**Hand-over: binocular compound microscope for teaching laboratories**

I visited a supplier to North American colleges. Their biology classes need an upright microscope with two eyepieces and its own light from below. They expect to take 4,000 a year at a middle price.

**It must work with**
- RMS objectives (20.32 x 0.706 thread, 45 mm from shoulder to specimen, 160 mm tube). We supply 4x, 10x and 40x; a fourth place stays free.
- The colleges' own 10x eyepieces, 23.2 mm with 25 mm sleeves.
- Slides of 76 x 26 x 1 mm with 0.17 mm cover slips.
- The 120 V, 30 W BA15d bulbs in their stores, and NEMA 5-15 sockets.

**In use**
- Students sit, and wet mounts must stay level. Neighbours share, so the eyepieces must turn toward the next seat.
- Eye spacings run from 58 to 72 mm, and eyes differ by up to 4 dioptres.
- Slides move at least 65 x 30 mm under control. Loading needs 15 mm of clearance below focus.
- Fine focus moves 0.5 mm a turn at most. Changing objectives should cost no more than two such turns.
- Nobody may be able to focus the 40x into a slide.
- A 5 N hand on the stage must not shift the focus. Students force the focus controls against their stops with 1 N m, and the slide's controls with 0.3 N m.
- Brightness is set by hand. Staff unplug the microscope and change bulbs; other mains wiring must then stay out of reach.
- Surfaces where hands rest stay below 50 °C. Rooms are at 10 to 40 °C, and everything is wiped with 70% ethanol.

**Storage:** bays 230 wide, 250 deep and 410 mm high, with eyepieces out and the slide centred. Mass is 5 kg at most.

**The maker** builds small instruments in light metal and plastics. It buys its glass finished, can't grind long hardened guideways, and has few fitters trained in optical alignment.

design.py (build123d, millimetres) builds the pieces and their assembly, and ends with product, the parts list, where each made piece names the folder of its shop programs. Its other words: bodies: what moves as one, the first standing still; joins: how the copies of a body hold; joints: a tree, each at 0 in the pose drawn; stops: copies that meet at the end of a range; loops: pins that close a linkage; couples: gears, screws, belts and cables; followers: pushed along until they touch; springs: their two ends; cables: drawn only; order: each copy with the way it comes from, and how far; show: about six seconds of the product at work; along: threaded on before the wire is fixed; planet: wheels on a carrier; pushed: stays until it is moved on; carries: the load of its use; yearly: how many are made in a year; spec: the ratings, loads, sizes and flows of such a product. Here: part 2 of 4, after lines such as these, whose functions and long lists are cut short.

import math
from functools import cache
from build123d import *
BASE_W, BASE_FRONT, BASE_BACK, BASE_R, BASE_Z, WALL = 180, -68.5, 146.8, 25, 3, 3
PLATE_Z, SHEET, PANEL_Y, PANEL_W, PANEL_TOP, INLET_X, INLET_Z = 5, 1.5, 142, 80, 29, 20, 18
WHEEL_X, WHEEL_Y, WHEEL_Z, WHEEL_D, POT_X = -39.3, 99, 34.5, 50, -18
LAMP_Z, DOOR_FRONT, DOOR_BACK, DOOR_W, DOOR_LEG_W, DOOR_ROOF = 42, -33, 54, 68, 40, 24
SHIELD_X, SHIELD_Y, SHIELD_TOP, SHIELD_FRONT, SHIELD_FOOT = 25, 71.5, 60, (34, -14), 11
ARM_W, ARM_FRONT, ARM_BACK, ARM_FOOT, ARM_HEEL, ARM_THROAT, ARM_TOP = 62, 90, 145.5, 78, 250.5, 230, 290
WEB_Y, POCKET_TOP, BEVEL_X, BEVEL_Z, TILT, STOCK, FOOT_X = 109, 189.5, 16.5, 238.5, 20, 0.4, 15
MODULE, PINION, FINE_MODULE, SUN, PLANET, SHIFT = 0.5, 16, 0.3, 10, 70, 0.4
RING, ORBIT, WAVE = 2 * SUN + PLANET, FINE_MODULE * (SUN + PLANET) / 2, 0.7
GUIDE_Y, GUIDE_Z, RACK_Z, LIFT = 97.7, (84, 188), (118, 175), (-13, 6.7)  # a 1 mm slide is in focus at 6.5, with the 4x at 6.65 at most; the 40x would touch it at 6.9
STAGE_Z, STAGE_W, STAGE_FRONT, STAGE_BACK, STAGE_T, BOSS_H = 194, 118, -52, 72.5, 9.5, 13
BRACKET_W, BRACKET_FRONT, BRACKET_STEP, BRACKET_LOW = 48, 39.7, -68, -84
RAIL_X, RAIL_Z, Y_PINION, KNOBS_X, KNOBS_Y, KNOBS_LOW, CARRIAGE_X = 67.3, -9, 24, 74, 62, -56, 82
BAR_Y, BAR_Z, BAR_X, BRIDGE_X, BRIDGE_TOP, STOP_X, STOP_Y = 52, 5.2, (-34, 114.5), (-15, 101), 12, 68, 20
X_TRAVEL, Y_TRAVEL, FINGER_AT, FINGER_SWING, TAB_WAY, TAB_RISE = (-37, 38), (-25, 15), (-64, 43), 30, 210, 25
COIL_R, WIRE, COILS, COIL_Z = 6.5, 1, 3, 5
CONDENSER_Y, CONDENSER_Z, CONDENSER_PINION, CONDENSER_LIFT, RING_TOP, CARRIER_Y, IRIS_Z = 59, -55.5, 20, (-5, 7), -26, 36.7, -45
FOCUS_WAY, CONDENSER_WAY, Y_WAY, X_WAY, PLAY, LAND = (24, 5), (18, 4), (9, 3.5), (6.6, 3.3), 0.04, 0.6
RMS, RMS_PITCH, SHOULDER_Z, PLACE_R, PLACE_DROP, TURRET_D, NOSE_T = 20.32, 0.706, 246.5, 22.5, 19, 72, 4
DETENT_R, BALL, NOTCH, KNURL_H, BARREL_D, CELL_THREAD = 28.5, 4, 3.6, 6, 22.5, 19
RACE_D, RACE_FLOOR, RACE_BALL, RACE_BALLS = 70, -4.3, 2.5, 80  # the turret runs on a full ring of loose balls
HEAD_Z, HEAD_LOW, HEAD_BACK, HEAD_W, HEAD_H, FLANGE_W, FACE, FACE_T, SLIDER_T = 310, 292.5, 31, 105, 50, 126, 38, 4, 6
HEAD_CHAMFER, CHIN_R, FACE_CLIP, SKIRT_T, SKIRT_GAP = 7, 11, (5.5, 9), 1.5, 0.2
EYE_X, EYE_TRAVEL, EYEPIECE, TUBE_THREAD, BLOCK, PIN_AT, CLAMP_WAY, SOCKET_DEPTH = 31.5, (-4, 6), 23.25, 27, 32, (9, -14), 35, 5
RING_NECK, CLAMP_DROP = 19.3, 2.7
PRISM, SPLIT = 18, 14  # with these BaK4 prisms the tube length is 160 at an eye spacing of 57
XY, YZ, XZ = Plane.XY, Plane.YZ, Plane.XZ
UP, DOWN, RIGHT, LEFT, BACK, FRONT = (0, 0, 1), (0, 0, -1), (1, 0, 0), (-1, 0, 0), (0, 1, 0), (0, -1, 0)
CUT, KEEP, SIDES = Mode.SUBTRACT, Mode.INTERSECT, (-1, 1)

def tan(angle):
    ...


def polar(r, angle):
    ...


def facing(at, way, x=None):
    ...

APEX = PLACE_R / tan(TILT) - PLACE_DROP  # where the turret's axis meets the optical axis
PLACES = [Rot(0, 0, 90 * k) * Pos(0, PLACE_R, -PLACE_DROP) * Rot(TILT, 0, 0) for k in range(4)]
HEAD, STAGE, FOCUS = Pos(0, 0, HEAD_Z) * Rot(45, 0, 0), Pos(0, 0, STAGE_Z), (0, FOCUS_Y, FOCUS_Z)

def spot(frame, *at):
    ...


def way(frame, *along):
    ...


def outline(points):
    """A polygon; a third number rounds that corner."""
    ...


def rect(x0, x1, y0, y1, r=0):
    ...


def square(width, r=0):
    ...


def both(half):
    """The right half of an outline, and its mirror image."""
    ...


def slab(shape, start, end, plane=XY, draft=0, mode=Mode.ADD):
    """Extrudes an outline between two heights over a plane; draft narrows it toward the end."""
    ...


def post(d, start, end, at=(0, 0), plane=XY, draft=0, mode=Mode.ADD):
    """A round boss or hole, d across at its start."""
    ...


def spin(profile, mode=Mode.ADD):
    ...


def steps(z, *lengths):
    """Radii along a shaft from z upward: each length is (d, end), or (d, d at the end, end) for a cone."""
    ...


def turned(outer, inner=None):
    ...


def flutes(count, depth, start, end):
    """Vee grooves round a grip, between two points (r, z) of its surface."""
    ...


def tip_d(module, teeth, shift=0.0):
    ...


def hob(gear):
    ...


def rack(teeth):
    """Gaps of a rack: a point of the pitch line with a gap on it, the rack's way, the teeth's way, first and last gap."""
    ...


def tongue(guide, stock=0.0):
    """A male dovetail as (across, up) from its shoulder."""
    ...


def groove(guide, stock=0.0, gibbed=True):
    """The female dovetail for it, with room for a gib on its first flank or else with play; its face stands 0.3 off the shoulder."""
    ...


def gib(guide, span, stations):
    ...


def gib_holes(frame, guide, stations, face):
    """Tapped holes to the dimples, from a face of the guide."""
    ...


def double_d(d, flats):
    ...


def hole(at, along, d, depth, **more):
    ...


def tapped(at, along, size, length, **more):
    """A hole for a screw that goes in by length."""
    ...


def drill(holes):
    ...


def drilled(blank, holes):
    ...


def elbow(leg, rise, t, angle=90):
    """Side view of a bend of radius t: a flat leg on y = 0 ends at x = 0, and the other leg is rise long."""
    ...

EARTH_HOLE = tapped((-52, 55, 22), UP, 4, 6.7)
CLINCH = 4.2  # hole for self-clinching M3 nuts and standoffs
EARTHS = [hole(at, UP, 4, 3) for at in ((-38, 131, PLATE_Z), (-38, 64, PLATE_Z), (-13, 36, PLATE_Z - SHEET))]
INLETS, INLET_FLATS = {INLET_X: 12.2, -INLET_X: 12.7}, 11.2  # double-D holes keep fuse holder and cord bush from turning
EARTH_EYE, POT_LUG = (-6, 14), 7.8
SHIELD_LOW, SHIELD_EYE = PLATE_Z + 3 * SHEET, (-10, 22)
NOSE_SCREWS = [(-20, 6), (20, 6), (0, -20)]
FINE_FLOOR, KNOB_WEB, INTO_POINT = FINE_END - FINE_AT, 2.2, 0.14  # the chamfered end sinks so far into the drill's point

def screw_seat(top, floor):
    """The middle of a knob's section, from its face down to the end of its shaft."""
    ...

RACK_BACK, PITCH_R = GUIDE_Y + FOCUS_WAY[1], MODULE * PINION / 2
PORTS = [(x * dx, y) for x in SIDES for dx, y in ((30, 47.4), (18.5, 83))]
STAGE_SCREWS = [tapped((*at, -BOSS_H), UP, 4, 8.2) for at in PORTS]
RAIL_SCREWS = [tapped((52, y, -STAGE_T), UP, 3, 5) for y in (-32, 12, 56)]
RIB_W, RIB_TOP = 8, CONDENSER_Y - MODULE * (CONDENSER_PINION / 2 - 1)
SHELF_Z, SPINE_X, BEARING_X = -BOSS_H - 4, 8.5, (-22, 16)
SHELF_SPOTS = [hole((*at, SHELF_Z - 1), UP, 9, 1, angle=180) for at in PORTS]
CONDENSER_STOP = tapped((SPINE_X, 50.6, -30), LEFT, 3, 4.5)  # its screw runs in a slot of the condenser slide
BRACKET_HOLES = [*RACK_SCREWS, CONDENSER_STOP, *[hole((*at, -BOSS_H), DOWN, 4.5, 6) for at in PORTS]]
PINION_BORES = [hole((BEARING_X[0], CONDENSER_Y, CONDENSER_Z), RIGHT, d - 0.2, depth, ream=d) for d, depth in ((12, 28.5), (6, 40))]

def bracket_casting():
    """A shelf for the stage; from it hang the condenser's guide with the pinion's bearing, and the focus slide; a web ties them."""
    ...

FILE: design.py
def make_stage_bracket():
    with BuildPart() as p:
        add(bracket_casting())
        slab(both([(40, 0), (40, GUIDE_Y), *[(a, GUIDE_Y + b) for a, b in tongue(FOCUS_WAY)[:3]]]), BRACKET_LOW, -BOSS_H, mode=KEEP)
        slab([(a, BRACKET_FRONT + b) for a, b in groove(CONDENSER_WAY, 0, False)[1:-1]], BRACKET_LOW, 0, mode=CUT)
        drill(SHELF_SPOTS + PINION_BORES + BRACKET_HOLES)
    return p.part


def stage_outline(inset):
    half = STAGE_W / 2 - inset
    return both([(half, STAGE_FRONT + inset, 5 - inset), (half, STAGE_BACK - inset, 5 - inset), (24.5 - inset, STAGE_BACK - inset, 1 + inset), (24.5 - inset, ARM_FRONT - 1 - inset, 4 - inset)])


@cache
def stage_casting(stock=STOCK):
    with BuildPart() as p:
        slab(stage_outline(0), 0, -STAGE_T, draft=1.5)
        slab(stage_outline(2.6), -STAGE_T, -3.5, draft=3, mode=CUT)
        for x in (-30, 30):
            slab(both([(1.5, -3), (1.1, -8.5)]), 1 - STAGE_BACK, -1 - STAGE_FRONT, XZ.shift_origin((x, 0, 0)))
        slab(both([(1.5, -3), (1.1, -8.5)]), -STAGE_W / 2 + 1, STAGE_W / 2 - 1, YZ.shift_origin((0, PORTS[0][1], 0)))
        for at in PORTS:
            post(10, -3, -BOSS_H - stock, at, draft=2)
        for h in RAIL_SCREWS:
            slab(rect(h["at"][0] - 3.1, STAGE_W / 2 - 1, h["at"][1] - 3.1, h["at"][1] + 3.1, 1.5), -3, -STAGE_T, draft=2)
        if stock:
            slab(stage_outline(0), 0, stock)
            for at in PORTS:
                post(3.1, -BOSS_H - stock, -4.2, at, draft=2, mode=CUT)
        post(26.4, -4, 1, draft=3, mode=CUT)
    return p.part


def make_stage():
    return drilled(stage_casting(0), STAGE_SCREWS + RAIL_SCREWS)


RAIL_Y, CARRIAGE_Y, Y_PITCH_X, Y_GEAR = (-47, 80), (-22, 69), KNOBS_X - MODULE * Y_PINION / 2, (MODULE, Y_PINION, -22, -17.2, 0)
Y_RACK = ((Y_PITCH_X, KNOBS_Y, -20), BACK, RIGHT, -20, 11)
Y_SLOT = (STOP_Y + Y_TRAVEL[0] - 0.2, STOP_Y + Y_TRAVEL[1] + 0.2)
RAIL_HOLES = [hole((*h["at"][:2], -STAGE_T - 5), UP, 3.4, 6.2) for h in RAIL_SCREWS]
VERNIER_AT = -15  # the scale is 50 long: the travel and the vernier
TICKS = [(y, 5 if y % 10 == 0 else 4 if y % 5 == 0 else 2.5) for y in range(VERNIER_AT + Y_TRAVEL[0], VERNIER_AT + Y_TRAVEL[1] + 11)]
VERNIER = [(VERNIER_AT + 0.9 * k, 4 if k % 5 == 0 else 2.5) for k in range(11)]
Y_GIB = (facing((RAIL_X, 0, RAIL_Z), BACK, DOWN), Y_WAY, (-36, -2, 32, 66))
RAIL_TAPS = gib_holes(*Y_GIB, 22 + RAIL_Z)


def engrave(ticks, start, side):
    for y, length in ticks:
        slab([(y - 0.2, 0.05), (y + 0.2, 0.05), (y, -0.15)], start - side * 0.3, start + side * length, YZ, mode=CUT)


def rail_section(stock=0.0):
    face, edge = RAIL_X - 0.3, STAGE_W / 2 + 0.05
    return [(edge, 0), (edge, -STAGE_T), (47, -STAGE_T), (47, -STAGE_T - 5), (57, -STAGE_T - 5, 1), (57, -23), (face - 4, -23), (face - 4, -22), (Y_PITCH_X + MODULE, -22), (Y_PITCH_X + MODULE, -17.5), (face, -17.5),
            *[(RAIL_X - b, RAIL_Z - a) for a, b in groove(Y_WAY, stock)], (face, 0)]


def make_y_rail():
    with BuildPart() as p:
        slab(rail_section(), -RAIL_Y[1], -RAIL_Y[0], XZ)
        slab(rect(Y_SLOT[0] - 1.5, Y_SLOT[1] + 1.5, RAIL_Z - 1.7, RAIL_Z + 1.7, 1.69), RAIL_X, RAIL_X - Y_WAY[1] - 2.4, YZ, mode=CUT)
        engrave(TICKS, RAIL_X - 0.3, -1)
        drill(RAIL_HOLES + RAIL_TAPS)
        rack(Y_RACK)
    return p.part


def make_y_gib():
    return gib(Y_WAY, RAIL_Y, Y_GIB[2])


BLOCK_SCREWS = [tapped((CARRIAGE_X, y, RAIL_Z), LEFT, 3, 6) for y in (40, 54)]
STOP_WELL, BLOCK_WELL = 4, 9  # the heads lie sunk
Y_STOP = tapped((CARRIAGE_X - STOP_WELL, STOP_Y, RAIL_Z), LEFT, 3, CARRIAGE_X - STOP_WELL - RAIL_X + Y_WAY[1])
CARRIAGE_HOLES, KNOBS_BORE = [hole((CARRIAGE_X, STOP_Y, RAIL_Z), LEFT, 6.5, STOP_WELL, angle=180), Y_STOP, *BLOCK_SCREWS], hole((KNOBS_X, KNOBS_Y, 0), DOWN, 7.8, 20, ream=8)


def carriage_section(stock=0.0):
    """The end block stands on its ledge."""
    return [(CARRIAGE_X, 0), (CARRIAGE_X, BLOCK_LOW), (CARRIAGE_X + 1.5, BLOCK_LOW), (CARRIAGE_X + 1.5, -17), (RAIL_X, -17), *[(RAIL_X - b, RAIL_Z - a) for a, b in tongue(Y_WAY, stock)], (RAIL_X, 0)]


def make_y_carriage():
    with BuildPart() as p:
        slab(carriage_section(), -CARRIAGE_Y[1], -CARRIAGE_Y[0], XZ)
        engrave(VERNIER, RAIL_X, 1)
        drill([*CARRIAGE_HOLES, KNOBS_BORE])
    return p.part


SKIRT_Y, BLOCK_LOW = 67, -15
BLOCK_SECTION = [(36, BLOCK_LOW, 1), (SKIRT_Y, BLOCK_LOW, 1), (SKIRT_Y, 9), (59.7, 9), (59.7, 0), (36, 0, 1)]
BRIDGE_SCREWS = [tapped((x, SKIRT_Y, 4.8), FRONT, 3, 7.3) for x in (86, 97)]
BLOCK_HOLES = [hole((BRIDGE_X[1], *h["at"][1:]), LEFT, d, depth, angle=angle) for d, depth, angle in ((6.5, BLOCK_WELL, 180), (3.4, 20.5, 118)) for h in BLOCK_SCREWS]


def make_end_block():
    with BuildPart() as p:
        slab(BLOCK_SECTION, CARRIAGE_X, BRIDGE_X[1], YZ)
        drill(BLOCK_HOLES + BRIDGE_SCREWS)
    return p.part


X_STOP = tapped((STOP_X, BAR_Y, BRIDGE_TOP), DOWN, 3, 3.5)
BRIDGE_FRONT, X_GIB = 42.5, (facing((0, BAR_Y, BAR_Z), LEFT, FRONT), X_WAY, (-90, -58, -28, 4))
BRIDGE_HOLES = [X_STOP, *gib_holes(*X_GIB, BAR_Y - BRIDGE_FRONT),
                *[hole((h["at"][0], SKIRT_Y + 2.5, h["at"][2]), FRONT, 3.4, 3.7) for h in BRIDGE_SCREWS], *[hole((x, 64.5, BRIDGE_TOP), DOWN, 2, 4) for x in (0, 42)]]


def bridge_section(stock=0.0):
    low, flanks = BAR_Z + 0.3, [(BAR_Y - a, BAR_Z + b) for a, b in groove(X_WAY, stock)[::-1]]
    return [(BRIDGE_FRONT, BRIDGE_TOP, 0.5), (SKIRT_Y + 2.5, BRIDGE_TOP, 0.5), (SKIRT_Y + 2.5, 1), (SKIRT_Y, 1), (SKIRT_Y, 9), (59.4, 9), (59.4, low), *flanks[:-1], (flanks[-1][0], low - 0.6), (BRIDGE_FRONT, low - 0.6)]


def make_x_gib():
    return gib(X_WAY, (-BRIDGE_X[1], -BRIDGE_X[0]), X_GIB[2])


def make_x_guide():
    with BuildPart() as p:
        slab(bridge_section(), *BRIDGE_X, YZ)
        drill(BRIDGE_HOLES)
    return p.part


JAW_T, HOLDER_TOP = 1.2, 1.4  # low enough to pass under the 40x
X_GEAR = (MODULE, PINION, HOLDER_TOP - 0.1, BAR_Z - 0.1, 0)
X_RACK = ((KNOBS_X, KNOBS_Y - PITCH_R, 3), RIGHT, BACK, -30, 25)
X_SLOT = (STOP_X - X_TRAVEL[1] - 0.2, STOP_X - X_TRAVEL[0] + 0.2)
HOLDER_SCREWS = [tapped((x, BAR_Y, HOLDER_TOP), DOWN, 2, JAW_T) for x in (-10, 16)]  # all four are tightened to 0.1 N m and thread-locked
PIVOT_SCREWS = [tapped((-49.5, FINGER_AT[1] + y, HOLDER_TOP), DOWN, 2, JAW_T) for y in (-4.5, 6)]
BAR_HOLES = [hole((-27, BAR_Y, BAR_Z + X_WAY[1]), DOWN, 2, 3), *[hole((h["at"][0], BAR_Y, BAR_Z + X_WAY[1]), DOWN, d, depth, angle=angle) for d, depth, angle in ((4.1, 2.2, 180), (2.2, 7.7, 118)) for h in HOLDER_SCREWS]]


def bar_section(stock=0.0):
    back = KNOBS_Y - PITCH_R + MODULE
    return [(BAR_Y - 5, HOLDER_TOP), (back, HOLDER_TOP), (back, BAR_Z), *[(BAR_Y + a, BAR_Z + b) for a, b in tongue(X_WAY, stock)], (BAR_Y - 5, BAR_Z)]


def make_x_bar():
    with BuildPart() as p:
        slab(bar_section(), *BAR_X, YZ)
        slab(rect(X_SLOT[0] - 1.5, X_SLOT[1] + 1.5, BAR_Y - 1.7, BAR_Y + 1.7, 1.69), BRIDGE_TOP, BAR_Z + X_WAY[1] - 2.2, mode=CUT)
        drill(BAR_HOLES)
        rack(X_RACK)
    return p.part


def by_pivot(r, angle):
    return tuple(Vector(FINGER_AT) + Vector(polar(r, angle)))[:2]


def holder_flat():
    """The fixed jaw takes a 76 x 26 slide against two pads and one end."""
    jaw = [(43.5, 13, 2), (43.5, 38, 3), (28, 38, 1), (28, 55.5, 1), by_pivot(14.16, 62), by_pivot(10.3, 62), (-53.8, 46), (-53.8, 28.5), (-38, 28.5), (-38, 27),
           (-28, 27), (-28, 32, 1), (22, 32, 1), (22, 27), (35.5, 27), (35.5, 13, 1)]
    return outline(jaw) - Face(Wire.make_circle(2.8)).moved(Pos(34.5, 26))


def make_slide_holder():
    with BuildPart() as p:
        slab(holder_flat(), HOLDER_TOP - JAW_T, HOLDER_TOP)
        drill(HOLDER_SCREWS + PIVOT_SCREWS)
    return p.part


TAB_ROOT, TAB_W, TAB_L, TAB_R, RIVET_HEAD = 13, 7, 12, 2, 5.2
FINGER_HOLE = hole((0, 0, 0), UP, 3.85, 3.5, ream=4, countersink=RIVET_HEAD)


def finger_flat(length=0.0):
    blade = [(0, 0), (9.6, -14.5), (18, -14.5, 0.5), (19.5, -29, 3), (25, -32), (44.5, -57, 1.5), (41, -60.5, 1.5), (17, -43, 40), (-6.5, -6)]
    lug = [(0, 0), (*polar(13, 62 + FINGER_SWING), 1), (*polar(13, 103), 1), polar(8.5, 128)]
    with BuildSketch() as s:
        Circle(9)
        add([outline(blade), outline(lug), outline(rect(0, TAB_ROOT + length, -TAB_W / 2, TAB_W / 2, TAB_R * bool(length))).moved(Rot(0, 0, TAB_WAY))])
        fillet([s.vertices().sort_by_distance(spot(Rot(0, 0, TAB_WAY), 8.5, side * TAB_W / 2, 0))[0] for side in SIDES], 1.5)
    return s.face()


def make_finger():
    with BuildPart() as p:
        slab(finger_flat(), 0, JAW_T)
        slab(elbow(1, TAB_L, JAW_T, TAB_RISE), -TAB_W / 2, TAB_W / 2, Plane(Rot(0, 0, TAB_WAY) * Pos(TAB_ROOT, 0, 0) * XZ.location))
        fillet([e for e in p.edges() if e.length < 2 * JAW_T and e.center().Z > 3 * JAW_T], TAB_R)
        drill([FINGER_HOLE])
    return p.part


PIVOT_T, FLOAT = 3, 0.03  # the cap is screwed down to this end float and thread-locked
PIVOT_TOP, CAP_CEILING, CAP_TOP = [HOLDER_TOP + PIVOT_T + z for z in (0, 4.3, 6.8)]
PIVOT_FLAT = [(-9.6, -9.6, 9.5), (18.5, -9.6, 3), (18.5, 9.6, 3), (-9.6, 9.6, 9.5)]
PIVOT_HOLES = [hole((0, 0, PIVOT_T), DOWN, 4.85, 5, ream=5), hole((COIL_R, 1, PIVOT_T), DOWN, 1.2, 3.7),
               *[hole((h["at"][0] - FINGER_AT[0], h["at"][1] - FINGER_AT[1], PIVOT_T), DOWN, 2.2, 4, countersink=4.8) for h in PIVOT_SCREWS]]


def make_pivot_plate():
    with BuildPart() as p:
        slab(PIVOT_FLAT, 0, PIVOT_T)
        drill(PIVOT_HOLES)
    return p.part


LEG_Z, LEG_TURN = COIL_Z + COILS * 1.05, math.degrees(math.asin(1.2 / (COIL_R - 1.2)))
STUD_NECK, STUD_TOP, LEG_HOLE = CAP_CEILING + 0.4, CAP_TOP - 0.4, hole((1.75, 0, LEG_Z), LEFT, 1.3, 4.5)  # the spring's leg lies in the hole


def stud_blank(tail=0.25):
    with BuildPart() as p:
        turned(steps(HOLDER_TOP - JAW_T - tail, (4.03, HOLDER_TOP), (4.96, PIVOT_TOP), (3.5, STUD_NECK), (4, STUD_TOP)))
        drill([LEG_HOLE])
    return p.part


def make_finger_stud():
    with BuildPart() as p:
        add(stud_blank(0))
        post(RIVET_HEAD, HOLDER_TOP - JAW_T, HOLDER_TOP - JAW_T + 0.8, draft=45)  # riveted flush under the finger
    return p.part


def make_finger_cap():
    with BuildPart() as p:
        turned(steps(PIVOT_TOP + FLOAT, (19.5, CAP_CEILING + 1), (19.5, 15.5, CAP_TOP)), steps(PIVOT_TOP + FLOAT, (15, CAP_CEILING), (4, CAP_TOP)))
    return p.part


def make_finger_spring():
    with BuildPart() as p:
        spin(rect(COIL_R - WIRE / 2, COIL_R + WIRE / 2, COIL_Z - WIRE / 2, LEG_Z + WIRE / 2, 0.45))
        post(WIRE, COIL_Z, HOLDER_TOP + 0.5, (COIL_R - 0.08, 1))
        post(WIRE * 0.98, -1.5, COIL_R, (0, LEG_Z), Plane(Rot(0, 0, -LEG_TURN) * YZ.location), draft=0)
    return p.part


CLIP_Z = KNOBS_LOW - WAVE
KNOB_SLEEVE_END = CLIP_Z - 2.3
X_KNOB_TOP, X_SHAFT_END = KNOB_SLEEVE_END - WAVE, KNOBS_LOW - 13.5
X_KNOB_SCREW = tapped((0, 0, X_SHAFT_END), UP, 2, 4)


def make_knob_sleeve():
    with BuildPart() as p:
        turned(steps(KNOB_SLEEVE_END, (7.96, CLIP_Z - 0.95), (7, CLIP_Z), (7.96, -17), (8.04, 0), (9.5, X_GEAR[2] - 0.1)), steps(KNOB_SLEEVE_END, (5, X_GEAR[2] - 0.1)))
    return p.part


def make_x_shaft():
    with BuildPart() as p:
        turned(steps(X_SHAFT_END, (4.6, X_KNOB_TOP), (4.6, 4.96, X_KNOB_TOP + 0.5), (4.96, X_GEAR[2]), (4.01, X_GEAR[3])))
        drill([X_KNOB_SCREW])
    return p.part


def make_x_pinion():
    with BuildPart() as p:
        turned(steps(X_GEAR[2], (tip_d(MODULE, PINION), X_GEAR[3])), steps(X_GEAR[2], (4, X_GEAR[3])))
        hob(X_GEAR)
    return p.part


def make_y_pinion():
    with BuildPart() as p:
        turned(steps(KNOBS_LOW, (10.6, Y_GEAR[2]), (tip_d(MODULE, Y_PINION), Y_GEAR[3]), (10.6, -17)), steps(KNOBS_LOW, (8, -17)))
        hob(Y_GEAR)
    return p.part


X_MOUTH, X_FLOOR = [KNOBS_LOW - 0.5 - z for z in (X_KNOB_TOP, X_SHAFT_END)]
Y_SEAT, X_SEAT = hole((0, 0, 0), UP, 10.55, 21), hole((0, 0, X_MOUTH), UP, 4.55, X_FLOOR - X_MOUTH - INTO_POINT)


def y_knob_moulding():
    with BuildPart() as p:
        spin([(11.3, 0), (13.5, 0), (13.2, 19, 1), (9, 19, 1), (8.8, 32, 0.5), (5.55, 32), (5.4, 19), (4.9, 19), (5.1, 0), (7.2, 0), (7.5, 17, 1), (11, 17, 1)])
        flutes(48, 0.5, (13.52, -1), (13.18, 20))
    return p.part


def make_y_knob():
    return drilled(y_knob_moulding(), [Y_SEAT])


def x_knob_moulding():
    with BuildPart() as p:
        spin([(9.5, 0), (11.5, 0), (11.2, 17, 1.5), *screw_seat(17, X_FLOOR), (1.95, X_FLOOR), (2.1, X_MOUTH), (4.4, X_MOUTH), (4.6, 15, 1), (9.25, 15, 1)])
        flutes(40, 0.5, (11.52, -1), (11.18, 18))
    return p.part


def make_x_knob():
    return drilled(x_knob_moulding(), [X_SEAT])


# ---------------------------------------------------------------- condenser

CONDENSER_GEAR = (MODULE, CONDENSER_PINION, -5, 5, 0)
SLIDE_Z = (-79, -BOSS_H - CONDENSER_LIFT[1])
SLIDE_SLOT = (CONDENSER_STOP["at"][2] - CONDENSER_LIFT[1] - 1.5, CONDENSER_STOP["at"][2] - CONDENSER_LIFT[0] + 1.5)
CONDENSER_RACK = ((0, RIB_TOP - MODULE, CONDENSER_Z), UP, BACK, -8, 7)
CARRIER_SCREWS = [tapped((x * 6.5, CARRIER_Y, z), BACK, 3, 5) for x, z in ((-1, -73), (1, -73), (0, -52))]
KNOB_AT, KNOB_H = BRACKET_W / 2 + 8, 9


def slide_section(stock=0.0):
    way_ = [(a, BRACKET_FRONT + b) for a, b in tongue(CONDENSER_WAY, stock)[:3]]
    return both([(13, CARRIER_Y), (13, BRACKET_FRONT), *way_, (RIB_W / 2, way_[2][1]), (RIB_W / 2, RIB_TOP)])


def make_condenser_slide():
    with BuildPart() as p:
        slab(slide_section(), *SLIDE_Z)
        slab(rect(CONDENSER_STOP["at"][1] - 1.7, CONDENSER_STOP["at"][1] + 1.7, *SLIDE_SLOT, 1.69), RIB_W / 2, RIB_W / 2 - 2, YZ, mode=CUT)
        drill(CARRIER_SCREWS)
        rack(CONDENSER_RACK)
    return p.part


CONDENSER_CLAMP = tapped((23, 0, RING_TOP - 5), LEFT, 3, 5)
CARRIER_HOLES = [hole((h["at"][0], CARRIER_Y - 6.5, h["at"][2]), BACK, d, depth, angle=angle) for d, depth, angle in ((6, 1.5, 180), (3.4, 8, 118)) for h in CARRIER_SCREWS]


@cache
def carrier_casting(stock=STOCK):
    with BuildPart() as p:
        slab(rect(-BRACKET_W / 2, BRACKET_W / 2, CARRIER_Y - 6.5, CARRIER_Y + 1.3, 1.5), RING_TOP, -81, draft=1)
        slab(rect(-16, 16, 10, CARRIER_Y - 3), RING_TOP, RING_TOP - 4, draft=2)
        for x in SIDES:
            slab(rect(x * 13 - 2, x * 13 + 2, 14, CARRIER_Y - 3), RING_TOP, RING_TOP - 9.5, draft=2)
        post(46, RING_TOP, RING_TOP - 10, draft=1.5)
        if stock:
            post(36.4, RING_TOP - 10, RING_TOP, draft=2, mode=CUT)
    return p.part


def make_condenser_carrier():
    with BuildPart() as p:
        add(carrier_casting(0))
        post(37, RING_TOP - 11, RING_TOP + 1, mode=CUT)
        slab(rect(-30, 30, CARRIER_Y, 45), -90, 0, mode=CUT)
        drill([CONDENSER_CLAMP, *CARRIER_HOLES])
    return p.part


KNOB_SCREW = tapped((0, 0, KNOB_AT + 4), DOWN, 2.5, 4)


def make_condenser_pinion():
    with BuildPart() as p:
        left, right = [-x for x in BEARING_X]
        turned(steps(right - 3, (5.96, right - WAVE - 0.75), (5, right - WAVE), (5.96, -5), (tip_d(MODULE, CONDENSER_PINION), 5), (8.6, 13), (11.96, left), (14, KNOB_AT - 2), (6.05, KNOB_AT + 4)))
        hob(CONDENSER_GEAR)
        drill([KNOB_SCREW])
    return p.part


def make_condenser_knob():
    with BuildPart() as p:
        spin([(13.3, 0), (15.5, 0), (15.35, KNOB_H, 0.6), (13.8, KNOB_H), (13.4, KNOB_H - 0.4), (3.1, KNOB_H - 0.4), (2.8, 6), (1.4, 6), (1.5, 4), (3, 4), (3, 1), (3.04, -2), (5, -2), (5.2, KNOB_H - 2.5, 1), (13.15, KNOB_H - 2.5, 1)])
        flutes(72, 0.45, (15.52, -1), (15.33, KNOB_H + 1))
    return p.part


CONDENSER_TOP = -CONDENSER_LIFT[1] - 0.3  # racked up, the flush top lens stands 0.3 under the slide
IRIS_SCREWS = [tapped((*polar(29, a), IRIS_Z + 2.5), (*polar(-1, a), 0), 2, 4) for a in (235, 355, 115)]


def make_condenser_barrel():
    with BuildPart() as p:
        turned(steps(IRIS_Z, (58, IRIS_Z + 5), (58, 44, RING_TOP - 10), (36.95, -22), (34, 15, CONDENSER_TOP)), steps(IRIS_Z, (50, IRIS_Z + 4), (31, -26), (28, 12, -14), (12, CONDENSER_TOP - 3.25), (13, CONDENSER_TOP)))
        drill(IRIS_SCREWS)
    return p.part


def make_thumbscrew():
    with BuildPart() as p:
        turned(steps(0, (1.2, 3, 0.9), (3, 18), (2.3, 19.5), (5, 21), (8, 33)))
    return p.part


# ---------------------------------------------------------------- nosepiece; own z = 0 on the arm's seat

NOSE_PLATE_HOLES = [hole((0, DETENT_R, -NOSE_T), UP, 3.9, 6, ream=4.03), hole((0, (APEX + 2) * tan(TILT), 0), DOWN, 17, 5),
                    *[hole((*at, -NOSE_T), UP, 3.4, 5.5, countersink=7) for at in NOSE_SCREWS]]
TURRET_SEAT, LIP_Z = -18.3, RACE_FLOOR + RACE_BALL
RACE_R, RACE_Z = (RACE_D - RACE_BALL) / 2, RACE_FLOOR + RACE_BALL / 2
TURRET_SCREW = tapped((0, 0, TURRET_SEAT - WAVE), UP, 4, 7)


def nose_plate_blank():  # its 45 degree cone is the inner race
    with BuildPart() as p:
        cone_d = lambda z: 2 * (RACE_R - RACE_BALL / math.sqrt(2) + z - RACE_Z)
        turned(steps(TURRET_SEAT - WAVE, (7.9, -NOSE_T), (cone_d(-NOSE_T), cone_d(LIP_Z + 0.3), LIP_Z + 0.3), (TURRET_D, 0)), steps(TURRET_SEAT - WAVE, (TURRET_SCREW["d"], 0)))
    return p.part


def make_nose_plate():
    return drilled(nose_plate_blank(), [TURRET_SCREW, *NOSE_PLATE_HOLES])


def cone_z(r):
    return -PLACE_DROP - 1.3 + (r - PLACE_R) * tan(TILT)


NOTCHES = [hole((*polar(DETENT_R, 90 * k), RACE_FLOOR), DOWN, 1.5, 1.6, countersink=NOTCH) for k in range(4)]  # their cones draw the turret home


def objective_seat(place):
    up = way(place, *UP)
    return [hole(spot(place, 0, 0, -1.3), up, 24.5, 1.3, angle=180), hole(place.position, up, 16, 19.5), hole(place.position, up, 19.5, 7.5, tap=RMS, pitch=RMS_PITCH, tap_depth=5.7)]


def make_turret():
    with BuildPart() as p:
        turned(steps(cone_z(10), (20, TURRET_D, cone_z(TURRET_D / 2)), (TURRET_D, LIP_Z)), steps(cone_z(10), (16.5, TURRET_SEAT), (8, RACE_FLOOR), (RACE_D, LIP_Z)))
        drill(NOTCHES + [h for place in PLACES for h in objective_seat(place)])
    return p.part


def make_grip_ring():
    with BuildPart() as p:
        spin([(TURRET_D / 2 + 0.14, 0), (38.7, 0), (38.5, 11, 0.4), (TURRET_D / 2 + 0.04, 11)])
        flutes(144, 0.55, (38.72, -1), (38.48, 12))
    return p.part


MOUNT_END = -KNURL_H - 5
# The tube length grows with the eye spacing: the 4x lens sits low enough to focus under the limit screw at the widest
LENS_4X, LENSES_10X, LENSES_40X = (-9.3, 11.95, 3, 1.16), [(-38.5, 7.45, 3, 0.8), (-22, 11.95, 3.5, 1.27)], [(-43.8, 4.45, 1, 2.1), (-39, 7.95, 3, 0.87), (-32, 9.95, 3.5, 0.29)]


def make_objective_mount():
    with BuildPart() as p:
        turned(steps(MOUNT_END, (CELL_THREAD, -KNURL_H - 1), (18.2, -KNURL_H), (23.5, 0), (19.2, 1.3), (RMS, 4.5)), steps(MOUNT_END, (11, LENS_4X[0]), (12, 4.5)))
        flutes(30, 0.5, (11.75, -KNURL_H), (11.75, 0))
    return p.part


def make_barrel_4x():
    with BuildPart() as p:
        turned(steps(-24, (BARREL_D, -KNURL_H)), steps(-24, (11, -22), (18.5, MOUNT_END - 1.5), (CELL_THREAD, -KNURL_H)))
    return p.part


def make_barrel_10x():
    with BuildPart() as p:
        turned(steps(-29.5, (BARREL_D, -KNURL_H)), steps(-29.5, (CELL_THREAD, -23.5), (18.5, MOUNT_END - 1.5), (CELL_THREAD, -KNURL_H)))
    return p.part


def make_cell_10x():
    with BuildPart() as p:
        front, back = [seat for seat, *_ in LENSES_10X]
        turned(steps(-39.4, (9.5, 21, -31.5), (21, -29.5), (18.2, -28.5), (CELL_THREAD, -25), (15, back + 4)), steps(-39.4, (6, front), (7.5, -33), (10.5, back), (12, back + 4)))
    return p.part


CELL_SEAT, RETRACT = -27, 2.5


def make_barrel_40x():
    with BuildPart() as p:
        turned(steps(-40.5, (16.5, BARREL_D, -33.5), (BARREL_D, -KNURL_H)), steps(-40.5, (14.5, CELL_SEAT), (18.5, MOUNT_END - 1.5), (CELL_THREAD, -KNURL_H)))
    return p.part


def make_cell_40x():
    with BuildPart() as p:
        front, middle, back = [seat for seat, *_ in LENSES_40X]
        turned(steps(-44.4, (6, 14.46, -42.8), (14.46, CELL_SEAT), (18.3, CELL_SEAT + 1.5), (14.4, MOUNT_END - RETRACT)), steps(-44.4, (3, front), (4.5, middle), (8, back), (10, MOUNT_END - RETRACT)))
    return p.part


BALL_Z = RACE_FLOOR - NOTCH / 2 + BALL / math.sqrt(2)
DETENT_SEAT = BALL_Z + math.sqrt(4 - 1.5 ** 2)
DETENT_SPRING, CELL_SPRING = (0.4, 3.8, 7 - DETENT_SEAT), (0.7, 17.5, MOUNT_END - CELL_SEAT - 1.5)  # wire, outside, fitted length


def coil(wire, outer, length):
    with BuildPart() as p:
        spin(rect(outer / 2 - wire, outer / 2, 0, length))
    return p.part


def make_detent_spring():
    return coil(*DETENT_SPRING)


def make_cell_spring():
    return coil(*CELL_SPRING)


# ---------------------------------------------------------------- head

LEVEL = HEAD.inverse()  # the product's frame, seen from the head's
FACE_TOP = FACE + FACE_T
SLIDER_TOP, FLOOR_Z = FACE_TOP + SLIDER_T, HEAD_LOW + 4.5
SHELL_SCREWS = [tapped((x * 58, y * 12, FACE), UP, 3, FACE_T) for x in SIDES for y in SIDES]
CRADLE_D, RING_SCREW_X = 24, 16
RING_SCREWS = [tapped(spot(LEVEL, x * RING_SCREW_X, 0, HEAD_LOW), way(LEVEL, *UP), 3, 4.5) for x in SIDES]
SHELL_HOLES = [*RING_SCREWS, hole(spot(LEVEL, 0, 0, HEAD_LOW), way(LEVEL, *UP), CRADLE_D, 7), *[hole(h["at"], DOWN, 3.4, 8) for h in SHELL_SCREWS]]


def face_outline(inset=0.0):
    x, y, (along, across) = FLANGE_W / 2 - inset, HEAD_H / 2 - inset, [clip * (1 - 0.08 * inset) for clip in FACE_CLIP]
    return both([(x - along, -y, 1.5), (x, across - y, 1.5), (x, y - across, 1.5), (x - along, y, 1.5)])


@cache
def shell_mass(inset, floor, stock=0.0):
    back, corner = HEAD_BACK - inset, HEAD_W / 2 - 1 - HEAD_CHAMFER - inset * 0.4
    with BuildPart() as flange:
        slab(face_outline(inset), FACE + stock, FACE - 21, draft=1)
        slab(both([(HEAD_W / 2 - inset - 2, FACE - 17 + inset), (FLANGE_W / 2 + 1 - inset, FACE - 6 + inset / 2), (FLANGE_W / 2 + 1, FACE + 4)]), -30, 30, XZ, mode=KEEP)
    with BuildPart() as p:
        slab(rect(inset - HEAD_W / 2, HEAD_W / 2 - inset, inset - HEAD_H / 2, HEAD_H / 2 - inset), FACE + stock, -40, draft=1)
        slab(both([(corner + 15, -80), (corner + 15, back - 15), (corner, back)]), floor, HEAD_Z + 80, Plane(LEVEL), mode=KEEP)
        fillet(p.edges().sort_by_distance((0, -HEAD_H / 2, 0))[0], CHIN_R - inset)
        fillet([e for e in p.edges() if e.center().Z < FACE - 1 and (abs(e.center().X) > 1 or e.center().Y > 0)], 1.5 if inset else 2.5)
        add(flange.part)
    return p.part


@cache
def shell_casting(stock=STOCK):
    with BuildPart() as collar:
        post(61, HEAD_LOW, HEAD_LOW + 18, plane=Plane(LEVEL))
        slab(rect(-40, 40, -60, 5 - HEAD_H / 2), -20, 30, mode=KEEP)
        slab(rect(-10, 10, 2.5, 6.8, 1.5), HEAD_H / 2 + 8, HEAD_H / 2 - 0.5, XZ, draft=3, mode=CUT)  # cored from below
    with BuildPart() as room:
        add(shell_mass(WALL, FLOOR_Z, stock))
        for h in SHELL_SCREWS:
            post(8.4, FACE + stock, FACE - 20, h["at"][:2], draft=-2, mode=CUT)
    with BuildPart() as p:
        add(shell_mass(0, HEAD_LOW, stock))
        add(collar.part)
        add(room.part, mode=CUT)
        for h in SHELL_SCREWS:
            post(6, FACE - 6.5, FACE - 18, h["at"][:2], draft=-2, mode=CUT)
    return p.part


def make_head_shell():
    return drilled(shell_casting(0), SHELL_HOLES)


RING_LOW = ARM_TOP - SOCKET_DEPTH + 0.3
# The beam enters and leaves the inclining prism half an aperture from its apex, and so comes out on the head's axis
PRISM_FACE = PRISM * math.sqrt(2)
PRISM_FOOT = round(HEAD_Z - (PRISM_FACE - PRISM) / 2, 2)
PRISM_SECTION = [(-PRISM / 2, 0), (PRISM_FACE - PRISM / 2, 0), (PRISM / 2, PRISM)]
CRADLE_TOP, CRADLE_CUTS = PRISM_FOOT + 7, {PRISM + 0.1: PRISM_FOOT, PRISM - 2: PRISM_FOOT - 0.5}
DOVETAIL_HOLES = [hole((x * RING_SCREW_X, 0, RING_LOW), UP, 3.4, 8, countersink=6.9) for x in SIDES]


def ring_r(z):
    return RING_NECK + (ARM_TOP - z) / tan(60)


def ring_blank():
    with BuildPart() as p:
        land, neck = [2 * ring_r(z) for z in (RING_LOW + 0.4, ARM_TOP - 1.1)]
        turned(steps(RING_LOW, (land, RING_LOW + 0.4), (land, neck, ARM_TOP - 1.1), (38.4, ARM_TOP), (60, HEAD_LOW), (CRADLE_D - 0.1, CRADLE_TOP)), steps(RING_LOW, (SPLIT, CRADLE_TOP)))
    return p.part


def make_ring_dovetail():
    # The prism's base is a mirror and faces air. It stands on two ledges beside the beam, is slid to the axis on a collimator and cemented by its ground sides
    with BuildPart() as p:
        add(ring_blank())
        for width, floor in CRADLE_CUTS.items():
            slab(rect(-width / 2, width / 2, -15, 15), floor, CRADLE_TOP, mode=CUT)
        drill(DOVETAIL_HOLES)
    return p.part


WINDOWS = [rect(*sorted(side * (EYE_X + t + s * BLOCK / 2) for t, s in zip(EYE_TRAVEL, SIDES)), -BLOCK / 2, BLOCK / 2, 3) for side in SIDES]
SPLITTER_NEST, NEST_DEPTH, LUG_X = rect(-SPLIT / 2 - 0.05, SPLIT / 2 + 0.05, -12.5, 12.5, 3.1), 0.5, 12
CENTRE_SCREWS = [tapped((x * 9.7, y * HEAD_H / 2, FACE + FACE_T / 2), (0, -y, 0), 2, 4.2) for x in SIDES for y in SIDES]
FACE_HOLES = [*SHELL_SCREWS, *CENTRE_SCREWS, hole((0, 0, FACE_TOP), DOWN, 2.85, 6, ream=3)]


def face_plate_flat():
    """It lies within the sliders' skirts; two lugs carry the centre cover."""
    return outline(face_outline(SKIRT_GAP + SKIRT_T + 0.5)) + outline(rect(-LUG_X, LUG_X, -HEAD_H / 2, HEAD_H / 2, 0.5))


def make_face_plate():
    with BuildPart() as p:
        slab(face_plate_flat(), FACE, FACE_TOP)
        for window in WINDOWS:
            slab(window, FACE, FACE_TOP, mode=CUT)
        slab(SPLITTER_NEST, FACE, FACE + NEST_DEPTH, mode=CUT)
        drill(FACE_HOLES)
    return p.part


SEAT_SCREWS = [(x * 12.6, y * 12.6) for x in SIDES for y in SIDES]
SEAT_Z, SEAT_FLOOR, PRISM_Z = FACE - 0.25, 36.2, 35  # a 25 long eyepiece clears the floor with the dioptre ring screwed in
# Two bowed leaves pull each slider down on the face plate and a third holds it against one edge of its window, 5 N each
LEAF_L, LEAF_W, LEAF_T, LEAF_RISE, LEAF_FREE_RISE = 20, 3, 0.3, 0.6, 1.2
LEAF_H, LEAF_Y = LEAF_RISE + LEAF_T, BLOCK / 2 + 2.1
LEAVES = [*[Pos(0, side * LEAF_Y, FACE - LEAF_H) for side in SIDES], facing((0, BLOCK / 2 - LEAF_H, FACE + 1.8), BACK, RIGHT)]


def bow(rise):
    """Inner radius and angle of a leaf."""
    r = (LEAF_L ** 2 / 4 + rise ** 2) / 2 / rise
    return r, 2 * math.degrees(math.asin(LEAF_L / 2 / r))


def make_slider_spring():
    with BuildPart() as p:
        r, angle = bow(LEAF_RISE)
        section = Pos(0, 0, LEAF_RISE - r) * Rot(0, -angle / 2, 0) * (YZ * outline(rect(-LEAF_W / 2, LEAF_W / 2, r, r + LEAF_T)))
        revolve(section, Axis((0, 0, LEAF_RISE - r), BACK), angle)
    return p.part


SLIDER_END, SKIRT_START, SLIDER_ROOF = PIN_AT[0] - 3 - EYE_X, LUG_X + 1 - EYE_TRAVEL[0] - EYE_X, SLIDER_TOP - 2
# The skirt's lower edge steps up over the face plate's lug, under the centre cover
SKIRT_EDGE = [(-60, SLIDER_ROOF), (SLIDER_END + 0.6, SLIDER_ROOF), (SLIDER_END + 1.2, FACE_TOP + 0.4), (SKIRT_START - 0.5, FACE_TOP + 0.4), (SKIRT_START, FACE + 0.3), (70, FACE + 0.3), (70, 0), (-60, 0)]

GUIDE_BLOCK = rect(-BLOCK / 2, BLOCK / 2, -BLOCK / 2, BLOCK / 2 - 0.25, 4.5)  # it runs in the window
SLIDER_HOLES = [tapped((*at, SEAT_Z), UP, 2, 3.5) for at in SEAT_SCREWS]
LABEL, LABEL_FLOOR = rect(-22, 26.5, 15.3, 22, 0.5), SLIDER_TOP - 0.4


def slider_outline(inset):
    """Pushed right in, its end is flush with the shell's."""
    return [(SLIDER_END - inset, inset - HEAD_H / 2), *[(x - EYE_X - EYE_TRAVEL[0], y, r) for x, y, r in face_outline(inset)[:4]], (SLIDER_END - inset, HEAD_H / 2 - inset)]


@cache
def slider_casting(labelled):
    with BuildPart() as p:
        slab(slider_outline(SKIRT_GAP), FACE, SLIDER_TOP, draft=1)
        fillet(p.edges().group_by(Axis.Z)[-1], 0.8)
        slab(slider_outline(SKIRT_GAP + SKIRT_T), FACE, SLIDER_ROOF, draft=2, mode=CUT)
        slab(SKIRT_EDGE, -30, 30, XZ, mode=CUT)
        slab(square(BLOCK + 3 * STOCK, 5), SLIDER_ROOF, SEAT_Z - STOCK, draft=2)
        slab(rect(-12, 12, -BLOCK / 2 - 2.7, BLOCK / 2 + 2.7, 1), SLIDER_ROOF, FACE_TOP - STOCK, draft=3)  # two rails bear on the face plate
        slab(rect(-LEAF_L / 2 - 0.4, LEAF_L / 2 + 0.4, BLOCK / 2 - LEAF_H - 0.1, BLOCK / 2 + 2), SEAT_Z - STOCK, FACE_TOP - STOCK, draft=1.5, mode=CUT)
        post(4.2, SLIDER_ROOF, FACE_TOP + 0.2, (PIN_AT[0] - EYE_X, PIN_AT[1]), draft=2)
        post(TUBE_THREAD - 1.25, SEAT_Z - STOCK, SLIDER_TOP, draft=2, mode=CUT)
        if labelled:
            slab(LABEL, SLIDER_TOP, LABEL_FLOOR, mode=CUT)
            for spacing in range(55, 76, 5):  # read against the centre cover's edge
                x = (COVER_W - spacing) / 2
                slab(rect(x - 0.2, x + 0.2, 17, 21 if spacing % 10 else 19.5), LABEL_FLOOR, LABEL_FLOOR - 0.2, mode=CUT)
    return p.part


def slider(labelled):
    with BuildPart() as p:
        add(slider_casting(labelled))
        split(bisect_by=XY.offset(SEAT_Z))
        slab(outline(square(BLOCK + 6, 7)) - outline(GUIDE_BLOCK), SEAT_Z, FACE_TOP, mode=CUT)
        post(TUBE_THREAD, SEAT_Z, SLIDER_TOP, mode=CUT)
        drill(SLIDER_HOLES)
    return p.part


def make_left_slider():
    return slider(True)


def make_right_slider():
    return slider(False)


def make_prism_seat():  # its wide screw holes let the prism be collimated
    with BuildPart() as p:
        slab(rect(-BLOCK / 2, BLOCK / 2, -LEAF_Y - 3, LEAF_Y + 3, 3), SEAT_Z, PRISM_Z, draft=1)
        slab(square(PRISM + 3), PRISM_Z, PRISM_Z - 1.5, draft=1)
        slab(square(PRISM + 0.1), PRISM_Z, PRISM_Z - 1.5, mode=CUT)
        post(24, SEAT_Z, SEAT_FLOOR, draft=1, mode=CUT)
        post(17, SEAT_FLOOR, PRISM_Z, draft=1, mode=CUT)
        for y in (-LEAF_Y, LEAF_Y):
            slab(rect(-LEAF_L / 2 - 0.3, LEAF_L / 2 + 0.3, y - LEAF_W / 2 - 0.1, y + LEAF_W / 2 + 0.1), SEAT_Z, FACE - LEAF_H, mode=CUT)
        for at in SEAT_SCREWS:
            post(2.7, SEAT_Z, PRISM_Z, at, draft=1, mode=CUT)
    return p.part


# The rocker links the sliders, so that they move alike
def rocker_flat():
    with BuildSketch() as s:
        RectangleRounded(44, 8, 0.8)
        Circle(5)
        Circle(2.1, mode=CUT)
        with Locations((-20, 0), (20, 0)):
            SlotOverall(15.5, 4.2, mode=CUT)
    return s.face()


def make_rocker():
    with BuildPart() as p:
        slab(rocker_flat(), 0, 1)
    return p.part


def make_rocker_pin():
    with BuildPart() as p:
        turned(steps(FACE + NEST_DEPTH + 0.2, (3.03, FACE_TOP), (4, FACE_TOP + 1 + WAVE), (9, FACE_TOP + 2.9)))
    return p.part


COVER_W, COVER_T, COVER_LEG, COVER_NOTCH = 34, 0.6, 10.4, 17


def make_centre_cover():
    with BuildPart() as p:
        top, half = SLIDER_TOP + 0.2 + COVER_T, HEAD_H / 2
        slab(rect(-half - COVER_T, half + COVER_T, 0, top, 2 * COVER_T), -COVER_W / 2, COVER_W / 2, YZ)
        slab(rect(-half, half, -1, top - COVER_T, COVER_T), -20, 20, YZ, mode=CUT)
        slab(square(60), -2, top - COVER_LEG - 2 * COVER_T, mode=CUT)
        for side in SIDES:
            post(2 * COVER_NOTCH, FACE_TOP, top + 1, (side * (EYE_X + EYE_TRAVEL[0] + 1), 0), mode=CUT)
            post(2.2, -30, 30, (side * CENTRE_SCREWS[3]["at"][0], FACE + FACE_T / 2), XZ, mode=CUT)
    return p.part


TUBE_FOOT, TUBE_TOP = [(TUBE_THREAD, SLIDER_TOP - 1.3), (25.9, SLIDER_TOP)], SLIDER_TOP + 16.5
LOCK_SCREW = tapped((*polar(14.5, -75), SLIDER_TOP + 12), (*polar(-1, -75), 0), 2, 3)


def make_eyetube():
    with BuildPart() as p:
        turned(steps(SLIDER_TOP - 8, *TUBE_FOOT, (29, TUBE_TOP)), steps(SLIDER_TOP - 8, (EYEPIECE, TUBE_TOP)))
        drill([LOCK_SCREW])
    return p.part


DIOPTRE_Z, DIOPTRE_H, DIOPTRE_THREAD, DIOPTRE_DEPTH, DIOPTRE_TRAVEL = SLIDER_TOP + 4, 12.8, 31, 11.6, 3  # 3 each way is 5 dioptres
STOP_D, DIOPTRE_D, DIOPTRE_RELIEF = 1.6, 37, (DIOPTRE_THREAD + 0.4, DIOPTRE_DEPTH - 2, DIOPTRE_DEPTH)
FLUTE_D, FLUTE_FOOT, DIOPTRE_FLUTES = 2.5, 3, [polar(DIOPTRE_D / 2 + 0.55, 10 * k) for k in range(36)]
DIOPTRE_STOP = tapped((0, DIOPTRE_D / 2, 1.6), FRONT, STOP_D, 3.5)  # its screw runs over the socket's neck, up to the thread
SOCKET_TOP, NECK_TOP = DIOPTRE_Z + DIOPTRE_DEPTH - DIOPTRE_TRAVEL, DIOPTRE_Z + DIOPTRE_STOP["at"][2] + STOP_D / 2 + DIOPTRE_TRAVEL


def make_dioptre_socket():
    with BuildPart() as p:
        turned(steps(SLIDER_TOP - 8, *TUBE_FOOT, (29.7, NECK_TOP), (DIOPTRE_THREAD, SOCKET_TOP)), steps(SLIDER_TOP - 8, (EYEPIECE, SOCKET_TOP)))
    return p.part


def make_dioptre_ring():
    with BuildPart() as p:
        relief, start, end = DIOPTRE_RELIEF
        turned(steps(0, (DIOPTRE_D, DIOPTRE_H - 1.6), (DIOPTRE_D, 33.6, DIOPTRE_H)), steps(0, (DIOPTRE_THREAD, start), (relief, end), (EYEPIECE + 0.4, DIOPTRE_H - 0.3), (29.4, 30, DIOPTRE_H)))
        with Locations(DIOPTRE_FLUTES):
            post(FLUTE_D, FLUTE_FOOT, DIOPTRE_H, mode=CUT)
        drill([DIOPTRE_STOP])
    return p.part


# ---------------------------------------------------------------- bought parts

def screw(kind, d, length):
    head, high = {"cap": (1.5 * d + 0.8 + 0.2 * (d > 2), d), "pan": {2: (4, 1.6), 2.5: (5, 2.1), 2.9: (5.5, 2.4), 3: (5.6, 2.4), 4: (8, 3.1)}.get(d),
                  "button": (7.6, 2.2), "sunk": (2.24 * d, 0), "set": (d, 0)}[kind]
    tops = {"cap": [(head / 2, 0), (head / 2, high, 0.2)], "sunk": [(d / 2, (d - head) / 2), (head / 2, 0)], "set": [(d / 2, 0)]}
    top = tops.get(kind, [(head / 2, 0), (head / 2, high * 0.4), (head * 0.3, high)])
    with BuildPart() as p:
        spin([(0, -length), (d * 0.38, -length), (d / 2, d * 0.12 - length), *([] if kind in ("sunk", "set") else [(d / 2, 0)]), *top, (0, high)])
        if kind == "pan":
            for a, b in ((0.45, 0.1), (0.1, 0.45)):
                slab(rect(-a * d, a * d, -b * d, b * d), high, high * 0.4, mode=CUT)
        else:
            slab([polar(d * (0.48 if kind == "cap" else 0.32), 60 * k) for k in range(6)], high, high - d * 0.45, mode=CUT)
    return p.part


def washer(bore, outside, thick=WAVE):
    """A flat washer, or a spring washer at its fitted height."""
    return coil((outside - bore) / 2, outside, thick)


def nut(d, flats, high):
    with BuildPart() as p:
        slab([polar(flats / math.sqrt(3), 60 * k) for k in range(6)], 0, high)
        post(d, 0, high, mode=CUT)
    return p.part


def clinch_nut():
    return solid([(1.5, -0.9), (CLINCH / 2, -0.9), (CLINCH / 2, 0), (3.15, 0), (3.15, 1.5), (1.5, 1.5)])


def e_clip(groove_d, outside, thick):
    with BuildPart() as p:
        add(washer(groove_d, outside, thick))
        slab(rect(0, outside, -groove_d * 0.42, groove_d * 0.42), 0, thick, mode=CUT)
    return p.part


def lens(d, edge, crown):
    with BuildPart() as p:
        with BuildSketch(XZ):
            with BuildLine():
                Polyline((0, edge + crown), (0, 0), (d / 2, 0), (d / 2, edge))
                RadiusArc((d / 2, edge), (0, edge + crown), -(d * d / 4 + crown * crown) / 2 / crown)
            make_face()
        revolve(axis=Axis.Z)
    return p.part


def solid(profile):
    with BuildPart() as p:
        spin(profile)
    return p.part


def prism(points, half, plane):
    with BuildPart() as p:
        slab(points, -half, half, plane)
    return p.part


def side_prism(glass):
    """A right-angle prism under a block of glass."""
    half = PRISM / 2
    return prism([(-half, 0), (half, 0), *[(half, -glass)] * bool(glass), (-half, -glass - PRISM)], half, XZ)


def lamp():
    with BuildPart() as p:
        Sphere(17.5)
        spin([(0, 5), (15, 9), (8.5, 22), (7.6, 24), (7.6, 42.5), (0, 42.5)])
        post(2, -8.7, 8.7, (0, 35), YZ)
    return p.part


def lamp_holder():
    with BuildPart() as p:
        slab(rect(-19.5, 19.5, -7, 7, 6), 0, 2.5)
        post(22, 0, 25.5)
        post(13, 0, -4)  # the leads are potted in this boss
        post(15.3, DOOR_BACK - SHEET - 42.5, 26, mode=CUT)
        pins = DOOR_BACK - SHEET - 35
        with PolarLocations(0, 2):  # bayonet slots
            add(Solid.make_box(4, 2.4, 12).moved(Rot(0, 0, 30) * Pos(5.5, -1.2, pins - 1.1)), mode=CUT)
            add(Solid.revolve(XZ * outline(rect(7, 9.5, pins - 1.1, pins + 1.05)), 42, Axis.Z).moved(Rot(0, 0, -9)), mode=CUT)
        for x in SIDES:
            post(3.4, 0, 3, (x * 15.5, 0), mode=CUT)
    return p.part


def pot_body():
    with BuildPart() as p:
        spin([(0, -17), (8.5, -17), (8.5, 0), (3.5, 0), (3.5, 7), (3.02, 7), (3.02, -3), (0, -3)])
        slab(rect(-1.2, 1.2, -POT_LUG - 0.6, 0.6 - POT_LUG), 0, 2)
        for x in SIDES:
            slab(rect(x * 4 - 0.3, x * 4 + 0.3, -1.5, 1.5), -17, -22)
            slab(rect(x * 5 - 1, x * 5 + 1, 6, 13), -3, -3.6)
    return p.part


def pot_shaft():
    with BuildPart() as p:
        post(6, -3, 26)
        slab(rect(-4, 4, 1.5, 4), 9, 27, mode=CUT)
    return p.part


def fuse_holder():
    with BuildPart() as p:
        spin([(0, -26), (5, -26), (5, -10), (6, -10), (6, 0), (7.3, 0), (7.3, 3), (6.3, 3), (6.3, 10, 1), (0, 10)])
        slab(outline(square(20)) - double_d(14, INLET_FLATS - 0.2), -10, 0, mode=CUT)
        slab(rect(-4, 4, -0.5, 0.5), 9, 10, mode=CUT)
        for x in (0, 3.5):
            slab(rect(x - 0.3, x + 0.3, -1.4, 1.4), -26, -31)
    return p.part


def cord_grip():
    with BuildPart() as p:
        spin([(3, -7), (5.5, -7), (6.8, -SHEET - 0.05), (6.3, -SHEET - 0.05), (6.3, 0), (7.3, 0), (7.3, 4, 2), (3, 4)])
        slab(outline(square(20)) - double_d(14, INLET_FLATS - 0.1), -7, 0, mode=CUT)
    return p.part


def plug():
    with BuildPart() as p:
        slab(both([(12, 0, 2), (12, 18, 4), (5, 34)]), 0, 20)
        for x in SIDES:
            slab(rect(x * 6.35 - 0.75, x * 6.35 + 0.75, -16, 0), 2.5, 8.8)
        post(4.8, 0, 20, (0, 16.5), XZ)
    return p.part


IRIS_SWING, IRIS_WAY = 60, -75


def iris_body():
    with BuildPart() as p:
        spin([(15, 4), (24.98, 4), (24.98, 0), (24, 0), (24, -3.2), (28.5, -3.2), (28.5, -5), (22, -5), (22, -9), (17, -9), (17, -3), (15, -3)])
    return p.part


def iris_lever():
    with BuildPart() as p:
        spin(rect(24.03, 29, -3.15, -0.2))
        slab([(28.7, -5), (37, -7, 1), (37, 7, 1), (28.7, 5)], -3.15, -1.9)
    return p.part


# ---------------------------------------------------------------- places

LEFT_END, RIGHT_END = facing(FOCUS, LEFT, FRONT), facing(FOCUS, RIGHT, FRONT)
ENDS, PLANET_AT = (LEFT_END, RIGHT_END), LEFT_END * Pos(ORBIT, 0, 0)
WHEEL, POT = facing((WHEEL_X, WHEEL_Y, WHEEL_Z), LEFT, FRONT), facing((POT_X, WHEEL_Y, WHEEL_Z), LEFT, FRONT)
FUSE, BUSH = [facing((x * INLET_X, PANEL_Y, INLET_Z), BACK, RIGHT) for x in (1, -1)]
LEAD_BUSH, GROMMET = [facing((x, y, z), BACK, RIGHT) for (x, z), y in ((SHIELD_EYE, SHIELD_Y), (EARTH_EYE, DOOR_BACK))]
SOCKET = facing((0, DOOR_BACK - SHEET, LAMP_Z), FRONT, RIGHT)
TERMINALS = [*[Pos(h["at"]) * Pos(0, 0, SHEET) for h in EARTHS], facing(EARTH_HOLE["at"], DOWN, RIGHT)]
PLUG = Pos(58, 226, 0) * Rot(0, 0, 25)
